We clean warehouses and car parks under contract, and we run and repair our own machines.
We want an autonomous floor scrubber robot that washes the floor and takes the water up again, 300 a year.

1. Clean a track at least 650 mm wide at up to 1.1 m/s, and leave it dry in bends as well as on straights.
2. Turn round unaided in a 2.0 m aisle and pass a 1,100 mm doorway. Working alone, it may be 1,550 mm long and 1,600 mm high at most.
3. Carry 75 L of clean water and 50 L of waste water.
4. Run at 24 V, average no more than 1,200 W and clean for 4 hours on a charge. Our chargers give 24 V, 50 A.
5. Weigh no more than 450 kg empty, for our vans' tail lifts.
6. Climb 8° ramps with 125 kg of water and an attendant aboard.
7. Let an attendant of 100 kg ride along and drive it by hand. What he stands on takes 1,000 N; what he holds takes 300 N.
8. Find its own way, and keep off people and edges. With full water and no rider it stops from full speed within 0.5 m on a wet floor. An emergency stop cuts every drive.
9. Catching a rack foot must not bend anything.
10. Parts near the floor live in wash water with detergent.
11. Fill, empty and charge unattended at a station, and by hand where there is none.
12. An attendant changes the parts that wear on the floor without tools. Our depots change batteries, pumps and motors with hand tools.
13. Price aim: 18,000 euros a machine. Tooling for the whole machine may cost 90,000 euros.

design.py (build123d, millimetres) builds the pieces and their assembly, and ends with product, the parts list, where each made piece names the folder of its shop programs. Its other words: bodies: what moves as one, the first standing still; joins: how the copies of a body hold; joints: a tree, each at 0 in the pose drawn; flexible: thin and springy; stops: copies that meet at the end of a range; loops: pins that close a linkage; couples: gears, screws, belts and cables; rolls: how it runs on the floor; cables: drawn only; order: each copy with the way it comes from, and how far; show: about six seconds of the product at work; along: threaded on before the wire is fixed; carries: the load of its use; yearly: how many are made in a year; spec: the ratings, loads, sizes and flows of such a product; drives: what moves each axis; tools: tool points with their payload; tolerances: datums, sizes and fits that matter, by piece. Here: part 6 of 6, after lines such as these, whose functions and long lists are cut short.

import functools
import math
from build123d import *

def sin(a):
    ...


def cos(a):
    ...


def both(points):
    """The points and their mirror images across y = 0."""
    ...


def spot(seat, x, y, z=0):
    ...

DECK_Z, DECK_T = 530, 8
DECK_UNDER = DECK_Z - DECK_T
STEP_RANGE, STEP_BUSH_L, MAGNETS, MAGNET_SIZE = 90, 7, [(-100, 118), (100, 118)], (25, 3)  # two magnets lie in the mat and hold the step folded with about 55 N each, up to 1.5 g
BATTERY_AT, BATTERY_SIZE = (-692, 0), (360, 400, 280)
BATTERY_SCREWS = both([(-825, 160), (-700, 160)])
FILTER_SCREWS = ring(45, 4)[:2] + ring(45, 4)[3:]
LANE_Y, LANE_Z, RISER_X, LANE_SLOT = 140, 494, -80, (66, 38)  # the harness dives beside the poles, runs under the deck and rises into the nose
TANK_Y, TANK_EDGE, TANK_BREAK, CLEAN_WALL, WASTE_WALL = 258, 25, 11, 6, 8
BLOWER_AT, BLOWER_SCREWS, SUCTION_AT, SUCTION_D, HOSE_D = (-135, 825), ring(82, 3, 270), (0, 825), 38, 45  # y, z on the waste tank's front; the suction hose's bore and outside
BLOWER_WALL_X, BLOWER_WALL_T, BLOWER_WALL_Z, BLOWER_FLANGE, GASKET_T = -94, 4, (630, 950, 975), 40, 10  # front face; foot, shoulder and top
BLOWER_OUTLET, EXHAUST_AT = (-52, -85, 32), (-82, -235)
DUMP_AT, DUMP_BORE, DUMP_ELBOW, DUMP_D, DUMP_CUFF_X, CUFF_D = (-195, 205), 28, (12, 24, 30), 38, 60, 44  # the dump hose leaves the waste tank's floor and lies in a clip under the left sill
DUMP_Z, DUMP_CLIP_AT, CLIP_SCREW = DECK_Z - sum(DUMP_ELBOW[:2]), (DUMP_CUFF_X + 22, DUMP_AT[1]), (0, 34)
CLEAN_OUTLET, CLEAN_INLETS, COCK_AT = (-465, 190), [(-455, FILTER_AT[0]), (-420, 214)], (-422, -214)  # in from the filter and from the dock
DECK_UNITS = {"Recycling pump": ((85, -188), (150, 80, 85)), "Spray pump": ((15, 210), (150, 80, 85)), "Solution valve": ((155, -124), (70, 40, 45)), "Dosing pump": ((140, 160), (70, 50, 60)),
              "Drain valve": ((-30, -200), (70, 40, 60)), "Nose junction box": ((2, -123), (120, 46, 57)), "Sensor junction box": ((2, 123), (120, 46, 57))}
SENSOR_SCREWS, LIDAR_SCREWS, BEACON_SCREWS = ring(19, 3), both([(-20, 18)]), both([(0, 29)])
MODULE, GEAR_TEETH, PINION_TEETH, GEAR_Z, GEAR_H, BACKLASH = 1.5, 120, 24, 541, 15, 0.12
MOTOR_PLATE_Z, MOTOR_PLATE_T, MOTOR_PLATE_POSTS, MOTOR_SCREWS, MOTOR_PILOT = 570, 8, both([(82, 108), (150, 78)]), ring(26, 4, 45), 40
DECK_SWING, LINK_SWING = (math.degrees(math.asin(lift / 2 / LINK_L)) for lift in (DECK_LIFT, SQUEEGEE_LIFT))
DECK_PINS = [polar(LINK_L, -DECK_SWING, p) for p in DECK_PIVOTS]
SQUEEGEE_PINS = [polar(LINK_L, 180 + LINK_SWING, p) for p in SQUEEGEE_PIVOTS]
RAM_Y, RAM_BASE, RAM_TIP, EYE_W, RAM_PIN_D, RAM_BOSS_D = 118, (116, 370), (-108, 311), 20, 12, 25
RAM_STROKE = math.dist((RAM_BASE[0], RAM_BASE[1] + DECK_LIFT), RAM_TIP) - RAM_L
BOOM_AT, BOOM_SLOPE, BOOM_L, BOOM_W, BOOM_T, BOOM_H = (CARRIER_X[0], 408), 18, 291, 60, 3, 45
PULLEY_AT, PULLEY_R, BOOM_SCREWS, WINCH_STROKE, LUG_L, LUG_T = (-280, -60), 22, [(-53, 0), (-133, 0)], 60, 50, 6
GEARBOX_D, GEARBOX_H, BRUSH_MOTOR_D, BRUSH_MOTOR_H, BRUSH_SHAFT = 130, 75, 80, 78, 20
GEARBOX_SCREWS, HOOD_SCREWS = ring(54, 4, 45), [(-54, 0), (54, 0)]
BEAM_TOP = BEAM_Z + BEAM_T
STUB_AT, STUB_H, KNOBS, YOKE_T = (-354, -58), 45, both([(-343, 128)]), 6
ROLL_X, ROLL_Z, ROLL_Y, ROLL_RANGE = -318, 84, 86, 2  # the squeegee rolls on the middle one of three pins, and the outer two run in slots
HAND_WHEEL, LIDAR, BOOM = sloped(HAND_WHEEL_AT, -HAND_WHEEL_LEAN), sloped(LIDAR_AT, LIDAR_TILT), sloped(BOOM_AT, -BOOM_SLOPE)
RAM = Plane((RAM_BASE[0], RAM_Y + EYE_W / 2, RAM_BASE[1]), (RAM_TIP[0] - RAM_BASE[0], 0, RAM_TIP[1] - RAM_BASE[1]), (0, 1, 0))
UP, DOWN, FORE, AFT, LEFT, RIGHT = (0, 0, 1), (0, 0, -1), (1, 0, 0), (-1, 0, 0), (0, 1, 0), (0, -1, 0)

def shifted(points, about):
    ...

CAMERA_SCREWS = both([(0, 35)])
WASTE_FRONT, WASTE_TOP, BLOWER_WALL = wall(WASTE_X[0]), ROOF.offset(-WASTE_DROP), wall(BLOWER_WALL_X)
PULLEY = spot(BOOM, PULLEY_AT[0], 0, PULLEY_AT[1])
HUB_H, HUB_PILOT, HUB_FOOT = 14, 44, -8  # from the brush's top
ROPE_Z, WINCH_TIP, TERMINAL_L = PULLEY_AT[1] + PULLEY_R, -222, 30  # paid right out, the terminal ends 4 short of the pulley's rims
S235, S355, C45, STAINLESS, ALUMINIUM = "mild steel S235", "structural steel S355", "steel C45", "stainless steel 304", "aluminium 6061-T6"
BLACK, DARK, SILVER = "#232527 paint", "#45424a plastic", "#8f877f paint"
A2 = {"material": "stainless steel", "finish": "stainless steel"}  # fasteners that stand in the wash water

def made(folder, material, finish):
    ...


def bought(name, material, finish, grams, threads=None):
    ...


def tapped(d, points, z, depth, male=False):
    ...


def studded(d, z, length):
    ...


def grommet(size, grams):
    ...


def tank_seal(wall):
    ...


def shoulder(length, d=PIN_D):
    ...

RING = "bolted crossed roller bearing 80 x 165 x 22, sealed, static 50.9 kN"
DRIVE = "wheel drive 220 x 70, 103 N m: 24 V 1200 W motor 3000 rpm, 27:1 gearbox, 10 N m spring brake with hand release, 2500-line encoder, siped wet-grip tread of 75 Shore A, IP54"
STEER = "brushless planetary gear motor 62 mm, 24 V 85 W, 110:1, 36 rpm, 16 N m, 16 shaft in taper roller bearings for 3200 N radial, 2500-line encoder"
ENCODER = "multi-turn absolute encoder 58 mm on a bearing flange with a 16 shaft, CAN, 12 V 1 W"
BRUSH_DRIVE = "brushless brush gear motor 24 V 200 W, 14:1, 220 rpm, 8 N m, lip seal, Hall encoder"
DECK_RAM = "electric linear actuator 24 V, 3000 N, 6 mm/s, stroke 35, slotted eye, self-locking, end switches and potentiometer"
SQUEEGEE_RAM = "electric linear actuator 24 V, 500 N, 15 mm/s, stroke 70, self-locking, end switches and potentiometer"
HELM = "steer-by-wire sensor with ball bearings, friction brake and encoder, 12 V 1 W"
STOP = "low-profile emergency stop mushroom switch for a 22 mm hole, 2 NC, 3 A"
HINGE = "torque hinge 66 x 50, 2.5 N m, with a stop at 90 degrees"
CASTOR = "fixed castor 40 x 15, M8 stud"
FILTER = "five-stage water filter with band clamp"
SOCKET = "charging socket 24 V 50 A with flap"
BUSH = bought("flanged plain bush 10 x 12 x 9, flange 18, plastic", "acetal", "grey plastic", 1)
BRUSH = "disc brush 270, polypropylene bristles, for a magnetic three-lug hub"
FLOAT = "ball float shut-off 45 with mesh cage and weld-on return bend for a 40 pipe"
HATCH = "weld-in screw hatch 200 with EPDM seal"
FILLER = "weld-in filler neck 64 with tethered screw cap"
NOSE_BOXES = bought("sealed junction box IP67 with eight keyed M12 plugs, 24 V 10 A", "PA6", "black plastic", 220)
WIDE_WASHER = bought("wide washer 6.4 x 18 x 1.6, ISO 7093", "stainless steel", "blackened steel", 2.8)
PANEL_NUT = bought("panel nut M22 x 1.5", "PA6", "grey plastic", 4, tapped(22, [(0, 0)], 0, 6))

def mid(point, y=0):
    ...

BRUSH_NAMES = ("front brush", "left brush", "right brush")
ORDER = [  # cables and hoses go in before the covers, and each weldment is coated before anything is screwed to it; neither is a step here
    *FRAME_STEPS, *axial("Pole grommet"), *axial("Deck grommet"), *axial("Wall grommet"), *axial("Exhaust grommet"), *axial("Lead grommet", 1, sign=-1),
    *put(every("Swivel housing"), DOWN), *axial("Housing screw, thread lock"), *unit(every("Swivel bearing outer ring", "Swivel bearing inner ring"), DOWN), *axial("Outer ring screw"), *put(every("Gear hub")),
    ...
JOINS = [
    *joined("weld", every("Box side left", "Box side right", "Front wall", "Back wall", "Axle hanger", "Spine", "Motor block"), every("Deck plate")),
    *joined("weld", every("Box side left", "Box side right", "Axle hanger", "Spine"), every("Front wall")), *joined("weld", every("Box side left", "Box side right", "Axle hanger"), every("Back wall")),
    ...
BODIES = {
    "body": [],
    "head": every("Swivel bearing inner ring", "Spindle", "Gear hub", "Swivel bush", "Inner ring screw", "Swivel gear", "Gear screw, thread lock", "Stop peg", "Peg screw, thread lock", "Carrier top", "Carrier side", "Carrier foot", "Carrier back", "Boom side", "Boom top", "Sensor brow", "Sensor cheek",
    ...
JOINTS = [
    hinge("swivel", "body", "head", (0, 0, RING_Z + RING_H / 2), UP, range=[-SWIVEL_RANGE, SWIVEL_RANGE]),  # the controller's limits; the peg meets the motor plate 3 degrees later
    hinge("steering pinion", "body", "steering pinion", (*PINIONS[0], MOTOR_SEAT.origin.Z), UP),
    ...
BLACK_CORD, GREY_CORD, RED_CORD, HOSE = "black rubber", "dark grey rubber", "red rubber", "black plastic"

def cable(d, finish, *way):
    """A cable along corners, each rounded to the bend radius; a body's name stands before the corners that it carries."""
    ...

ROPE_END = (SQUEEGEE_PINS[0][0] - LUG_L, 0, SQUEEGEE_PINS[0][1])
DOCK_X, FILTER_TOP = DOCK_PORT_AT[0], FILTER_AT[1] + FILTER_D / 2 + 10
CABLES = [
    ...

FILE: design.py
    cable(12, HOSE, (*DECK_UNITS["Drain valve"][0], DECK_Z), (*DECK_UNITS["Drain valve"][0], 484), (DOCK_X + 7, -200, 484), (DOCK_X + 7, -17, LANE_Z + 2)),
    cable(12, HOSE, (DOCK_X, 17, 502), (DOCK_X, 175, 502), (-240, 175, 502), (*CLEAN_INLETS[1], 462), (*CLEAN_INLETS[1], DECK_Z - 20)),
    cable(DUMP_D, HOSE, *((x, DUMP_AT[1], DUMP_Z) for x in (DUMP_AT[0] + sum(DUMP_ELBOW[1:]), DUMP_CUFF_X))),
    # air: squeegee -> hollow spindle -> swivel cuff -> riser -> debris basket -> waste tank -> float shut-off -> riser -> blower -> out under the deck
    cable(SUCTION_D, HOSE, *(spot(BLOWER_WALL, BLOWER_AT[0] + BLOWER_OUTLET[0], BLOWER_AT[1] + BLOWER_OUTLET[1] - drop, BLOWER_OUTLET[2]) for drop in (0, 40)), (*EXHAUST_AT, 570), (*EXHAUST_AT, DECK_UNDER - 4)),
    cable(HOSE_D, HOSE, "squeegee", (*STUB_AT, BEAM_TOP + STUB_H), "head", (*STUB_AT, 285), (-168, STUB_AT[1], 285), (0, 0, 285), (0, 0, 600), "body", (0, 0, SUCTION_AT[1] - 60)),
    # the squeegee's wire rope, without the swaged eye and shackle at its lower end
    {"d": 3, "finish": "steel", "through": [["squeegee actuator rod", list(spot(BOOM, WINCH_TIP - TERMINAL_L, 0, ROPE_Z)), list(-BOOM.x_dir)],
                                            *[["head", list(PULLEY + Vector(cos(a), 0, sin(a)) * PULLEY_R), [-sin(a), 0, cos(a)]] for a in (90 + BOOM_SLOPE, 155, 203)],
                                            ["squeegee upper link", [ROPE_END[0] - 4.7, 0, ROPE_END[2] + 11], [sin(23), 0, -cos(23)]]]},
]

product = {
    "name": "Autonomous floor scrubber robot",
    "yearly": 300,
    "pieces": {
        # Frame
        "Deck plate": made("deck_plate", S235, BLACK),
        "Box side left": made("box_side_left", S235, BLACK),
        "Box side right": made("box_side_right", S235, BLACK),
        "Front wall": made("front_wall", S235, BLACK),
        "Back wall": made("back_wall", S235, BLACK),
        "Axle hanger": made("axle_hanger", S235, BLACK),
        "Battery shelf": made("battery_shelf", S235, BLACK),
        "Spine": made("spine", S235, BLACK),
        "Step bar": made("step_bar", S235, BLACK),
        "Motor block": made("motor_block", S235, BLACK),
        "Pole grommet": grommet("34 mm hole, 8 mm plate", 3),
        "Deck grommet": grommet("66 x 38 slot, 8 mm plate", 5),
        "Wall grommet": grommet("66 x 38 slot, 6 mm plate", 5),
        "Exhaust grommet": grommet("42 mm hole, 8 mm plate", 4),
        "Lead grommet": grommet("20 mm hole, 8 mm plate", 2),
        "Battery door": made("battery_door", S235, BLACK),
        "Door screw": {"bought": "ISO7380 M6x10"},
        "Step": made("step", S355, BLACK),
        "Step mat": made("step_mat", "rubber NBR", "black rubber"),
        "Step magnet": {"bought": "MAGNET 25x3"},
        "Step bush": bought("flanged steel-backed PTFE bush 12 x 14 x 7, flange 20", "steel", "steel", 3),
        "Step axle": made("step_axle", C45, "zinc steel"),
        "Step washer": WIDE_WASHER,
        "Step screw, thread lock": {"bought": "ISO7380 M6x12"},
        # Rear wheels
        "Stub axle": made("stub_axle", C45, "zinc steel"),
        "Axle screw, thread lock": {"bought": "ISO4762 M8x18"},
        "Wheel centre": made("wheel_centre", ALUMINIUM, "aluminium"),
        "Tyre": bought("polyurethane tread 230 x 58 x 200, for bonding", "polyurethane", "light grey rubber", 1500),
        "Wheel bearing inner ring": {"bought": "BEARING 6205"},
        "Wheel bearing outer ring": {"bought": "BEARING 6205"},
        "Bearing spacer": bought("spacer sleeve 25.2 x 32 x 12", "stainless steel", "steel", 29),
        "Wheel washer": bought("shaft end washer 10.5 x 33 x 2.5", "stainless steel", "steel", 15),
        "Wheel screw, thread lock": {"bought": "ISO4762 M10x20"},
        "Hub cap": bought("push-in rubber hub cap 52", "rubber", "dark grey rubber", 18),
        # Swivel and steering
        "Swivel housing": made("swivel_housing", S355, BLACK),
        "Housing screw, thread lock": {"bought": "ISO4762 M8x20"},
        "Swivel bearing outer ring": bought(RING, "bearing steel", "blackened steel", 1479),
        "Swivel bearing inner ring": bought(RING, "bearing steel", "blackened steel", 1121),
        "Outer ring screw": {"bought": "ISO4762 M5x25"},
        "Spindle": made("spindle", C45, BLACK),
        "Gear hub": made("gear_hub", C45, "blackened steel"),
        "Swivel bush": made("swivel_bush", "acetal (POM)", "white plastic"),
        "Inner ring screw": {"bought": "ISO4762 M5x50"},
        "Swivel gear": made("swivel_gear", C45, "blackened steel"),
        "Gear screw, thread lock": {"bought": "ISO4762 M6x25"},
        "Stop peg": bought("spacer sleeve 10.5 x 20 x 28", "steel", "zinc steel", 50),
        "Peg screw, thread lock": {"bought": "ISO4762 M10x40"},
        "Motor plate": made("motor_plate", S235, "zinc steel"),
        "Motor plate screw": {"bought": "ISO4762 M8x20"},
        "Motor plate dowel": {"bought": "ISO2338 6x20"},
        "Steering motor": bought(STEER, "steel", "black paint", 2900, tapped(5, MOTOR_SCREWS, 0, 12)),
        "Steering motor shaft": bought(STEER, "steel", "steel", 105),
        "Swivel encoder": bought(ENCODER, "aluminium", "aluminium", 380, tapped(5, MOTOR_SCREWS, 0, 12)),
        "Swivel encoder shaft": bought(ENCODER, "steel", "steel", 105),
        "Steering motor screw": {"bought": "ISO4762 M5x16"},
        "Pinion": made("pinion", C45, "blackened steel"),
        "Pinion set screw, thread lock": {"bought": "ISO4026 M5x6"},
        # Head carrier
        "Carrier top": made("carrier_top", S235, BLACK),
        "Carrier side": made("carrier_side", S235, BLACK),
        "Carrier foot": made("carrier_foot", S235, BLACK),
        "Carrier back": made("carrier_back", S235, BLACK),
        "Boom side": made("boom_side", S235, BLACK),
        "Boom top": made("boom_top", S235, BLACK),
        "Boom end": made("boom_end", S235, BLACK),
        "Rope keeper": made("rope_keeper", S235, BLACK),
        "Sensor brow": made("sensor_brow", S235, BLACK),
        "Sensor cheek": made("sensor_cheek", S235, BLACK),
        "Cheek grommet": grommet("20 mm hole, 5 mm plate", 2),
        "Carrier boss": made("carrier_boss", S235, BLACK),
        "Peep cover": made("peep_cover", "aluminium 5052-H32", BLACK),
        "Peep screw": {"bought": "ISO7380 M5x8"},
        "Head screw": {"bought": "ISO4762 M8x25"},
        "Drive unit": bought(DRIVE, "steel", "dark grey paint", 24000),
        "Drive wheel": bought(DRIVE, "polyurethane", "dark grey rubber", 6000),
        "Drive screw, thread lock": {"bought": "ISO4762 M10x25"},
        "Junction box": bought("five-channel motor driver and sensor junction box 24 V 80 A, RS-485, IP67, with twelve keyed plugs", "aluminium", "#77797c paint", 1100),
        "Junction screw": {"bought": "ISO4762 M6x12"},
        "Laser scanner": bought("2D safety laser scanner 270 degrees 25 m, two OSSD outputs, IP66, 12 V 4 W", "PC", "black plastic", 250, tapped(5, both([(0, 16)]), 0, 10)),
        "Scanner screw": {"bought": "ISO4762 M5x12"},
        "Drop sensor left": bought("drop and edge sensor, left, 12 V 2 W", "PC", "black plastic", 220),
        "Drop sensor right": bought("drop and edge sensor, right, 12 V 2 W", "PC", "black plastic", 220),
        "Drop sensor screw": {"bought": "ISO4762 M5x10"},
        # Lift links: two frames for the deck and two for the squeegee
        "Link": made("link", S235, BLACK),
        "Link tube": made("link_tube", S235, BLACK),
        "Rope lug": made("rope_lug", S235, BLACK),
        "Link bush": BUSH,
        "Link pin, thread lock": shoulder(10),
        "Deck bush": BUSH,
        "Deck pin, thread lock": shoulder(10),
        "Yoke bush": BUSH,
        "Yoke pin, thread lock": shoulder(10),
        "Deck actuator": bought(DECK_RAM, "aluminium", "aluminium", 1250),
        "Deck actuator rod": bought(DECK_RAM, "steel", "chrome", 300),
        "Actuator pin, thread lock": shoulder(20, RAM_PIN_D),
        "Squeegee actuator": bought(SQUEEGEE_RAM, "aluminium", "black paint", 950, tapped(6, BOOM_SCREWS, -BOOM_T, -13)),
        "Squeegee actuator rod": bought(SQUEEGEE_RAM, "stainless steel", "chrome", 240, tapped(6, [(0, 0)], 0, -15)),
        "Rope terminal": bought("swaged stud terminal M6 for 3 mm wire rope", "stainless steel", "steel", 11, studded(6, 0, -12)),
        "Squeegee actuator screw": {"bought": "ISO4762 M6x12"},
        "Rope pulley": bought("wire rope pulley 52, bore 10", "acetal", "black plastic", 45),
        "Pulley pin": shoulder(60),
        "Pulley nut": {"bought": "ISO7040 M8"},
        # Brush deck
        "Brush pan": made("brush_pan", STAINLESS, BLACK),
        "Deck upright": made("deck_upright", STAINLESS, BLACK),
        "Deck boss": made("deck_boss", STAINLESS, BLACK),
        "Deck tie": made("deck_tie", STAINLESS, BLACK),
        "Bumper band": made("bumper_band", STAINLESS, BLACK),
        "Bumper pad": bought("air-pressure safety bumper with its switch, 24 V, 2 NC, self-adhesive", "rubber EPDM", "#33352f rubber", 700),
        "Bumper bolt": {"bought": "ISO4017 M8x25", **A2},
        "Bumper nut": {"bought": "ISO7040 M8", **A2},
        "Guard post": made("guard_post", STAINLESS, BLACK),
        "Ledge post": made("ledge_post", STAINLESS, BLACK),
        "Skirt rail": made("skirt_rail", STAINLESS, BLACK),
        "Side skirt": made("side_skirt", "rubber EPDM", "black rubber"),
        "Skirt strap": made("skirt_strap", STAINLESS, "#55565a paint"),
        "Skirt screw, thread lock": {"bought": "ISO7380 M5x12", **A2},
        "Brush motor": bought(BRUSH_DRIVE, "aluminium", "aluminium", 5200, tapped(8, GEARBOX_SCREWS, 0, 18) + tapped(6, HOOD_SCREWS, GEARBOX_H, -12)),
        "Brush motor shaft": bought(BRUSH_DRIVE, "stainless steel", "steel", 180, tapped(6, [(0, 0)], HUB_FOOT + 0.5, 20)),
        "Brush motor screw, thread lock": {"bought": "ISO4762 M8x20", **A2},
        "Brush hub": made("brush_hub", ALUMINIUM, "aluminium"),
        "Hub magnet": bought("ferrite pot magnet 40 x 8, 90 N, in a stainless pot, counterbored for M6", "stainless steel", "steel", 55),
        "Hub screw, thread lock": {"bought": "ISO7380 M6x16", **A2},
        "Lug screw, thread lock": {"bought": "ISO4762 M8x10", **A2},
        "Disc brush": bought(BRUSH, "PP", "#b0484a plastic", 900),
        "Brush plate": bought(BRUSH, "steel", "zinc steel", 39),
        "Brush hood": made("brush_hood", "ABS", "#b4b4bc plastic"),
        "Hood screw": {"bought": "ISO7380 M6x10", **A2},
        "Water manifold": bought("swivelling three-way push-fit manifold with nozzle, M12", "acetal", "black plastic", 40, studded(12, 0, -10)),
        "Nozzle": bought("screw-in push-fit nozzle M12", "acetal", "black plastic", 4, studded(12, 0, -10)),
        "Bumper ledge": made("bumper_ledge", STAINLESS, BLACK),
        "Ledge screw": {"bought": "ISO7380 M6x16", **A2},
        "Guard roller": made("guard_roller", "acetal (POM)", "dark grey plastic"),
        "Roller pin, thread lock": shoulder(20),
        "Roller nut": {"bought": "ISO7040 M8", **A2},
        "Deck guard": made("deck_guard", "ABS", "#25262a plastic"),
        "Guard spacer": bought("spacer sleeve 7 x 18 x 40", "ABS", "black plastic", 9),
        "Guard screw": {"bought": "ISO7380 M6x55"},
        # Squeegee
        "Squeegee beam": made("squeegee_beam", STAINLESS, BLACK),
        "Rear rail": made("rear_rail", STAINLESS, BLACK),
        "Front rail": made("front_rail", STAINLESS, BLACK),
        "Knob boss": made("knob_boss", STAINLESS, BLACK),
        "Suction stub": made("suction_stub", STAINLESS, BLACK),
        "Rear blade": made("rear_blade", "rubber NR", "#c04444 rubber"),
        "Front blade": made("front_blade", "rubber NR", "#c04444 rubber"),
        "Rear strap": made("rear_strap", STAINLESS, "stainless steel"),
        "Front strap": made("front_strap", STAINLESS, "stainless steel"),
        "Blade thumb screw": bought("knurled thumb screw M5 x 12, with collar, head 20 x 11.5", "stainless steel 303", "stainless steel", 15.7, studded(5, 0, -12)),
        "Castor fork": bought(CASTOR, "stainless steel", "steel", 60, studded(8, 0, 16)),
        "Castor wheel": bought(CASTOR, "PA6", "white plastic", 20),
        "Castor nut": bought("star knob 40, M8 stainless bush with a nylon patch, DIN 6336", "PA6", "black plastic", 22, tapped(8, [(0, 0)], 0, 14)),
        "Yoke plate": made("yoke_plate", STAINLESS, BLACK),
        "Rocker": made("rocker", STAINLESS, BLACK),
        "Yoke bar": made("yoke_bar", STAINLESS, BLACK),
        "Yoke cheek": made("yoke_cheek", STAINLESS, BLACK),
        "Roll bush": BUSH,
        "Roll pin, thread lock": shoulder(10),
        "Squeegee knob": bought("star knob 40, M8x20 stainless stud, DIN 6336", "PA6", "black plastic", 28, studded(8, 0, -20)),
        # Water and air
        "Waste tank": made("waste_tank", "HDPE", "dark grey plastic"),
        "Clean tank": made("clean_tank", "HDPE", "dark grey plastic"),
        "Riser": made("riser", "HDPE", "dark grey plastic"),
        "Tank strut": made("tank_strut", "HDPE", "dark grey plastic"),
        "Overflow pipe": made("overflow_pipe", "HDPE", "dark grey plastic"),
        "Float cage": bought(FLOAT, "HDPE", "black plastic", 110),
        "Float ball": bought(FLOAT, "PP", "white plastic", 14),
        "Debris basket": bought("debris basket 0.6 L, 2 mm mesh, with weld-on return bend for a 40 pipe", "HDPE", "yellow plastic", 150),
        "Hatch ring": bought(HATCH, "HDPE", "black plastic", 75),
        "Hatch cap": bought(HATCH, "PP", "yellow plastic", 160),
        "Filler neck": bought(FILLER, "HDPE", "black plastic", 22),
        "Filler cap": bought(FILLER, "PP", "blue plastic", 27),
        "Tank foot": bought("spin-weld foot 30 x 8 with a moulded-in stainless stud M8 x 14", "HDPE", "black plastic", 16, studded(8, DECK_T, 14)),
        "Tank washer": bought("wide washer 8.5 x 50 x 3", "stainless steel", "steel", 45),
        "Tank nut": {"bought": "ISO7040 M8", **A2},
        "Waste tank fitting": bought("spin-weld push-fit tank outlet for 12 tube, with a 1 mm strainer", "HDPE", "black plastic", 14),
        "Clean tank fitting": bought("spin-weld push-fit tank outlet for 12 tube", "HDPE", "black plastic", 7),
        "Clean tank inlet": bought("spin-weld push-fit tank inlet for 12 tube, with check valve", "HDPE", "black plastic", 8),
        "Drain cock": bought("spin-weld drain cock, bore 14, with hose tail", "HDPE", "blue plastic", 30),
        "Dump elbow": bought("spin-weld elbow with cuff for 32 hose", "HDPE", "black plastic", 50),
        "Dump cuff": bought("end cuff with sealing cap for a 32 stretch hose, 0.2 to 1 m", "PP", "black plastic", 60),
        "Dump clip": bought("spring pipe clip 44", "PA6", "black plastic", 12),
        "Clip screw": {"bought": "ISO4762 M5x10"},
        "Level switch": bought("push-in float level switch 24 V 0.1 A", "PP", "white plastic", 20),
        "Level seal": tank_seal(WASTE_WALL),
        "Level sender": bought("push-in reed chain level sender 495 long, 0.5 to 5 kOhm, 5 V", "PP", "white plastic", 60),
        "Sender seal": tank_seal(CLEAN_WALL),
        "Suction elbow": bought("spin-weld elbow with swivel cuff for 38 hose", "HDPE", "black plastic", 90),
        "Blower wall": made("blower_wall", S235, BLACK),
        "Blower wall screw": {"bought": "ISO7380 M5x8"},
        "Blower gasket": made("blower_gasket", "foam", "black foam"),
        "Cable clamp": bought("rubber-lined clamp bar for cables of 6 to 10", "PA6", "black plastic", 12),
        "Clamp screw": {"bought": "ISO4762 M5x10"},
        "Blower": bought("bypass vacuum blower 24 V 500 W with face seal", "steel", "zinc steel", 2800),
        "Detergent can": bought("detergent canister 1.8 L with bracket", "HDPE", "white plastic", 300),
        "Blower screw": {"bought": "ISO4762 M5x12"},
        "Water filter": bought(FILTER, "PP", "#3a3b3e plastic", 1100, tapped(6, FILTER_SCREWS, 0, 14)),
        "Filter band": bought(FILTER, "stainless steel", "stainless steel", 150),
        "Filter screw": {"bought": "ISO4762 M6x16"},
        "Spray pump": bought("diaphragm pump 24 V 36 W, 4 L/min", "steel", "black paint", 1100),
        "Recycling pump": bought("diaphragm pump 24 V 36 W, 4 L/min", "steel", "black paint", 1100),
        "Solution valve": bought("electric ball valve 24 V 5 W", "PP", "blue plastic", 250),
        "Dosing pump": bought("peristaltic pump 24 V 5 W", "PP", "white plastic", 250),
        "Drain valve": bought("electric three-way ball valve 24 V 5 W", "PP", "blue plastic", 250),
        "Nose junction box": NOSE_BOXES,
        "Sensor junction box": NOSE_BOXES,
        "Pump screw": {"bought": "ISO4762 M5x10"},
        "Dock coupling": bought("dock coupling: fill port with check valve, drain port, and 24 V 50 A contacts that are dead until docked", "PA6", "black plastic", 200),
        "Dock screw": {"bought": "ISO4762 M5x10"},
        # Supply and control
        "Battery": bought("LiFePO4 battery 24 V 240 Ah with a 250 A protection board, thermistors, sealed touch-proof plugs and a 63 A charging fuse", "steel", "black paint", 60000, tapped(8, shifted(BATTERY_SCREWS, (-BATTERY_AT[0], 0)), 0, 18)),
        "Battery screw, thread lock": {"bought": "ISO4762 M8x20"},
        "Charging socket": bought(SOCKET, "PA6", "black plastic", 260),
        "Socket flap": bought(SOCKET, "PA6", "white plastic", 12),
        "Socket screw": {"bought": "ISO7380 M5x10"},
        "Computer": bought("fanless navigation computer 12 V 45 W, with mobile data module and outside aerial", "aluminium", "aluminium", 1900),
        "Cleaning driver": bought("blower driver with an 80 A fused output for the head, 24 V 120 A, RS-485", "aluminium", "aluminium", 1300),
        "Traction driver": bought("traction servo driver 24 V 150 A with brake output, CAN", "aluminium", "aluminium", 1300),
        "Steering driver": bought("brushless servo driver 24 V 15 A, CAN", "aluminium", "aluminium", 450),
        "Converter": bought("DC converter 24 V to 12 V 120 W with fused outputs", "aluminium", "aluminium", 300),
        "Contactor": bought("main contactor 24 V 250 A with coil diode and mirror contact", "PA6", "black plastic", 600),
        "Breaker": bought("main circuit breaker 24 V 160 A with a 30 A fused tap", "PA6", "black plastic", 300),
        "Safety relay": bought("configurable two-channel safety relay 24 V 3 W, with three input pairs, reset and timed muting", "PA6", "yellow plastic", 220),
        "Fuse box": bought("blade fuse box with a minus bar: control 10 A, steering 15 A, pumps 7.5 A", "PA6", "black plastic", 150),
        "Unit screw": {"bought": "ISO4762 M4x8"},
        "IO board": made("io_board", "FR4", "green plastic"),
        "Board standoff": {"bought": "STANDOFF M3x12"},
        "Board screw": {"bought": "ISO4762 M3x8"},
        # Upper frame
        "Cheek": made("cheek", S235, BLACK),
        "Bridge": made("bridge", S235, BLACK),
        "Bulkhead": made("bulkhead", S235, BLACK),
        "Mast stool": made("mast_stool", S235, BLACK),
        "Mast post": made("mast_post", S235, BLACK),
        "Console post": made("console_post", S235, BLACK),
        "Handle post": made("handle_post", S235, BLACK),
        "Duct grommet": grommet("25 mm hole, 4 mm plate", 2),
        "Sill screw, thread lock": {"bought": "ISO7380 M6x10"},
        "Nose frame": made("nose_frame", S235, BLACK),
        "Nose frame screw": {"bought": "ISO4762 M6x16"},
        # Covers
        "Nose": made("nose", "ABS", DARK),
        "Fascia": made("fascia", "ABS", SILVER),
        "Fascia spacer": bought("spacer sleeve 6.4 x 14 x 10", "ABS", "black plastic", 1),
        "Nose screw": {"bought": "ISO7380 M6x22"},
        "Depth camera": bought("depth camera in its hood, USB, 5 V 3 W", "aluminium", "aluminium", 180, tapped(5, CAMERA_SCREWS, 0, 10)),
        "Camera screw": {"bought": "ISO4762 M5x10"},
        "Side sensor window": bought("self-adhesive time-of-flight sensor strip 12 V 1 W", "PC", "black plastic", 25),
        "Window screw": {"bought": "ISO7380 M4x12"},
        "Window nut": {"bought": "ISO10511 M4"},
        "Rear cover": made("rear_cover", "ABS", DARK),
        "Rear cover screw": {"bought": "ISO7380 M4x8"},
        "Rear cover washer": bought("wide washer 4.3 x 12 x 1, ISO 7093", "stainless steel", "blackened steel", 0.8),
        "Tail shoe": made("tail_shoe", "aluminium 5052-H32", "#45424a paint"),
        "Fan": bought("axial fan 120 x 120 x 25, 12 V 4 W", "PBT-GF30", "black plastic", 160),
        "Fan screw": {"bought": "ISO4762 M4x35"},
        "Fan nut": {"bought": "ISO10511 M4"},
        "Projection lamp": bought("blue LED floor projection lamp 24 V 5 W, M22", "aluminium", "black paint", 70, studded(22, 0, -16)),
        "Lamp nut": PANEL_NUT,
        "Console": made("console", "ABS", SILVER),
        "Console screw": {"bought": "ISO7380 M6x16"},
        "Cover washer": WIDE_WASHER,
        "Emergency stop button": bought(STOP, "PA6", "black plastic", 42, studded(22, 0, -45)),
        "Emergency stop head": bought(STOP, "PA6", "red plastic", 14),
        "Key switch": bought("key switch 22 mm, 24 V 10 A", "PA6", "black plastic", 50, studded(22, 0, -40)),
        "Travel switch": bought("hold-to-run selector 22 mm, forward and back, spring return, 24 V 3 A", "PA6", "black plastic", 45, studded(22, 0, -40)),
        "Touch screen": bought("10 inch touch screen for a 22 mm hole, 12 V 8 W", "PC", "black plastic", 600, studded(22, 0, -22)),
        "Console nut": PANEL_NUT,
        "Grab handle": bought("bow handle 126, counterbored for M6", "PA6-GF30", "black plastic", 70),
        "Handle screw": {"bought": "ISO4762 M6x25"},
        "Shoulder": made("shoulder", "ABS", DARK),
        "Lid": made("lid", "ABS", DARK),
        "Lid knob": bought("mushroom knob 24, M6", "PA6", "black plastic", 8, tapped(6, [(0, 0)], 0, 11)),
        "Knob screw": {"bought": "ISO7380 M6x10"},
        "Hinge fixed leaf": bought(HINGE, "zinc", "black paint", 40),
        "Hinge moving leaf": bought(HINGE, "zinc", "black paint", 30),
        "Hinge screw": {"bought": "ISO7380 M5x12"},
        "Hinge nut": {"bought": "ISO7040 M5"},
        "Side panel left": made("side_panel_left", "ABS", SILVER),
        "Side panel right": made("side_panel_right", "ABS", SILVER),
        "Panel stud": bought("bonded push-in panel stud 8", "ABS", "black plastic", 6),
        "Panel grommet": {**bought("rubber grommet for a 12 mm hole, 12 x 8, 3 mm panel", "rubber", "black rubber", 1.03), "flexible": True},

        # Mast and hand wheel
        "Mast foot": made("mast_foot", S235, BLACK),
        "Mast gasket": made("mast_gasket", "foam", "black foam"),
        "Mast side": made("mast_side", S235, BLACK),
        "Mast front": made("mast_front", S235, BLACK),
        "Mast top": made("mast_top", S235, BLACK),
        "Mast sleeve": bought("compression limiter 6.4 x 10 x 5.5", "stainless steel", "steel", 2),
        "Mast screw": {"bought": "ISO7380 M6x16"},
        "Mast cover": made("mast_cover", "aluminium 5052-H32", BLACK),
        "Mast cover screw": {"bought": "ISO7380 M5x8"},
        "Lidar": bought("3D lidar, 16 lines, Ethernet, 12 V 9 W", "aluminium", "#33343a paint", 850, tapped(5, LIDAR_SCREWS, 0, 10)),
        "Lidar screw": {"bought": "ISO4762 M5x12"},
        "Beacon": bought("blue LED flashing beacon 24 V 3 W", "PC", "#2a30c8 plastic", 90),
        "Beacon screw": {"bought": "ISO7380 M5x8"},
        "Steering sensor": bought(HELM, "aluminium", "aluminium", 260, tapped(5, SENSOR_SCREWS, 0, -10)),
        "Steering sensor shaft": bought(HELM, "stainless steel", "steel", 130, tapped(8, [(0, 0)], -35.5, -20)),
        "Steering sensor screw": {"bought": "ISO4762 M5x12"},
        "Hand wheel": bought("steering wheel 314, foam on steel, keyed bore 17", "polyurethane", "black plastic", 1100),
        "Hand wheel washer": bought("shaft end washer 8.4 x 30 x 2", "stainless steel", "steel", 10),
        "Hand wheel screw, thread lock": {"bought": "ISO4762 M8x18"},
    },
    "bodies": BODIES,
    "joins": JOINS,
    "joints": JOINTS,
    "loops": [
        {"between": ["deck lower link", "deck"], "at": mid(DECK_PINS[1]), "axis": LEFT},
        {"between": ["deck actuator rod", "head"], "at": mid(RAM_TIP, RAM.origin.Y), "axis": LEFT},
        {"between": ["squeegee lower link", "yoke"], "at": mid(SQUEEGEE_PINS[1]), "axis": LEFT},
    ],
    "couples": [
        *[{"follows": name, "drive": "swivel", "ratio": -GEAR_TEETH / PINION_TEETH, "between": [f"Pinion-{k}", "Swivel gear-1"]} for k, name in ((1, "steering pinion"), (2, "encoder pinion"))],
        {"follows": "squeegee upper link", "drive": "squeegee lift", "ratio": 2 * LINK_SWING / WINCH_STROKE, "cable": True},  # on the floor the rope goes slack and the links stay
    ],
    "stops": [
        {"joint": "step", "at": 0, "between": ["Step mat-1", "Battery door-1"]},
        {"joint": "step", "at": STEP_RANGE, "between": ["Step-1", "Step bar-1"]},
        {"joint": "lid", "at": 0, "between": ["Lid-1", "Cheek-1"]},
        *[{"joint": "squeegee roll", "at": s * ROLL_RANGE, "between": ["Rocker-1", "Roll bush-2"]} for s in (1, -1)],
    ],
    "drives": [
        {"joint": "drive wheel", "by": ["Drive unit-1", "Drive wheel-1"], "rated": 103, "peak": 200, "speed": 573, "brake": True},
        {"joint": "swivel", "by": ["Steering motor-1", "Steering motor shaft-1"], "rated": 75, "peak": 150, "speed": 43},
        {"joint": "deck lift", "by": ["Deck actuator-1", "Deck actuator rod-1"], "rated": 3000, "peak": 3000, "speed": 6},
        {"joint": "squeegee lift", "by": ["Squeegee actuator-1", "Squeegee actuator rod-1"], "rated": 500, "peak": 500, "speed": 15},
        *[{"joint": name, "by": [f"Brush motor-{k + 1}", f"Brush motor shaft-{k + 1}"], "rated": 8, "peak": 16, "speed": 1320} for k, name in enumerate(BRUSH_NAMES)],
    ],
    "rolls": {"along": FORE, "wheels": [["drive wheel", "Drive wheel-1"], ["left rear wheel", "Tyre-1"], ["right rear wheel", "Tyre-2"]], "driven_by": "drive wheel"},
    "tools": [{"on": "Deck plate-1", "at": [-400, 0, DECK_Z], "payload_kg": 125}],  # both tanks full
    "carries": [{"on": ["Clean tank-1"], "newtons": 740}, {"on": ["Waste tank-1"], "newtons": 490}],
    "tolerances": {"together": [["Motor plate", "Motor block"]]},
    "cables": CABLES,
    "order": ORDER,
    "show": [
        {"move": {"deck lift": round(RAM_STROKE, 1), "squeegee lift": WINCH_STROKE}, "seconds": 0.8},
        {"move": {"deck lift": 0, "squeegee lift": 0, "front brush": 360, "left brush": -360, "right brush": 360}, "seconds": 0.8},
        {"move": {"drive wheel": 360, "front brush": 1800, "left brush": -1800, "right brush": 1800}, "seconds": 1.6, "steady": True},
        {"move": {"swivel": 90, "hand wheel": 270, "front brush": 2700, "left brush": -2700, "right brush": 2700}, "seconds": 1.1},
        {"move": {"swivel": -90, "hand wheel": -270, "front brush": 3960, "left brush": -3960, "right brush": 3960}, "seconds": 1.6},
        {"move": {"swivel": 0, "hand wheel": 0, "front brush": 4680, "left brush": -4680, "right brush": 4680}, "seconds": 0.9},
    ],
    "spec": {"size": [1370, 962, 1417], "grams": 400000, "volts": 24, "watts": 1200, "run_hours": 4, "use": "wet",
             "loads": [{"on": "Step-1", "newtons": 1000}, {"on": "Grab handle-1", "newtons": 300}, {"on": "Hand wheel-1", "newtons": 300}, {"in": "Waste tank-1", "bar": 0.18}],  # the 0.18 bar here and below is a vacuum
             "flows": [{"of": "air", "bar": 0.18, "in": [0, 0, SUCTION_AT[1] - 55], "out": [BLOWER_WALL_X + 15, *BLOWER_AT], "bore": 30}]},
}
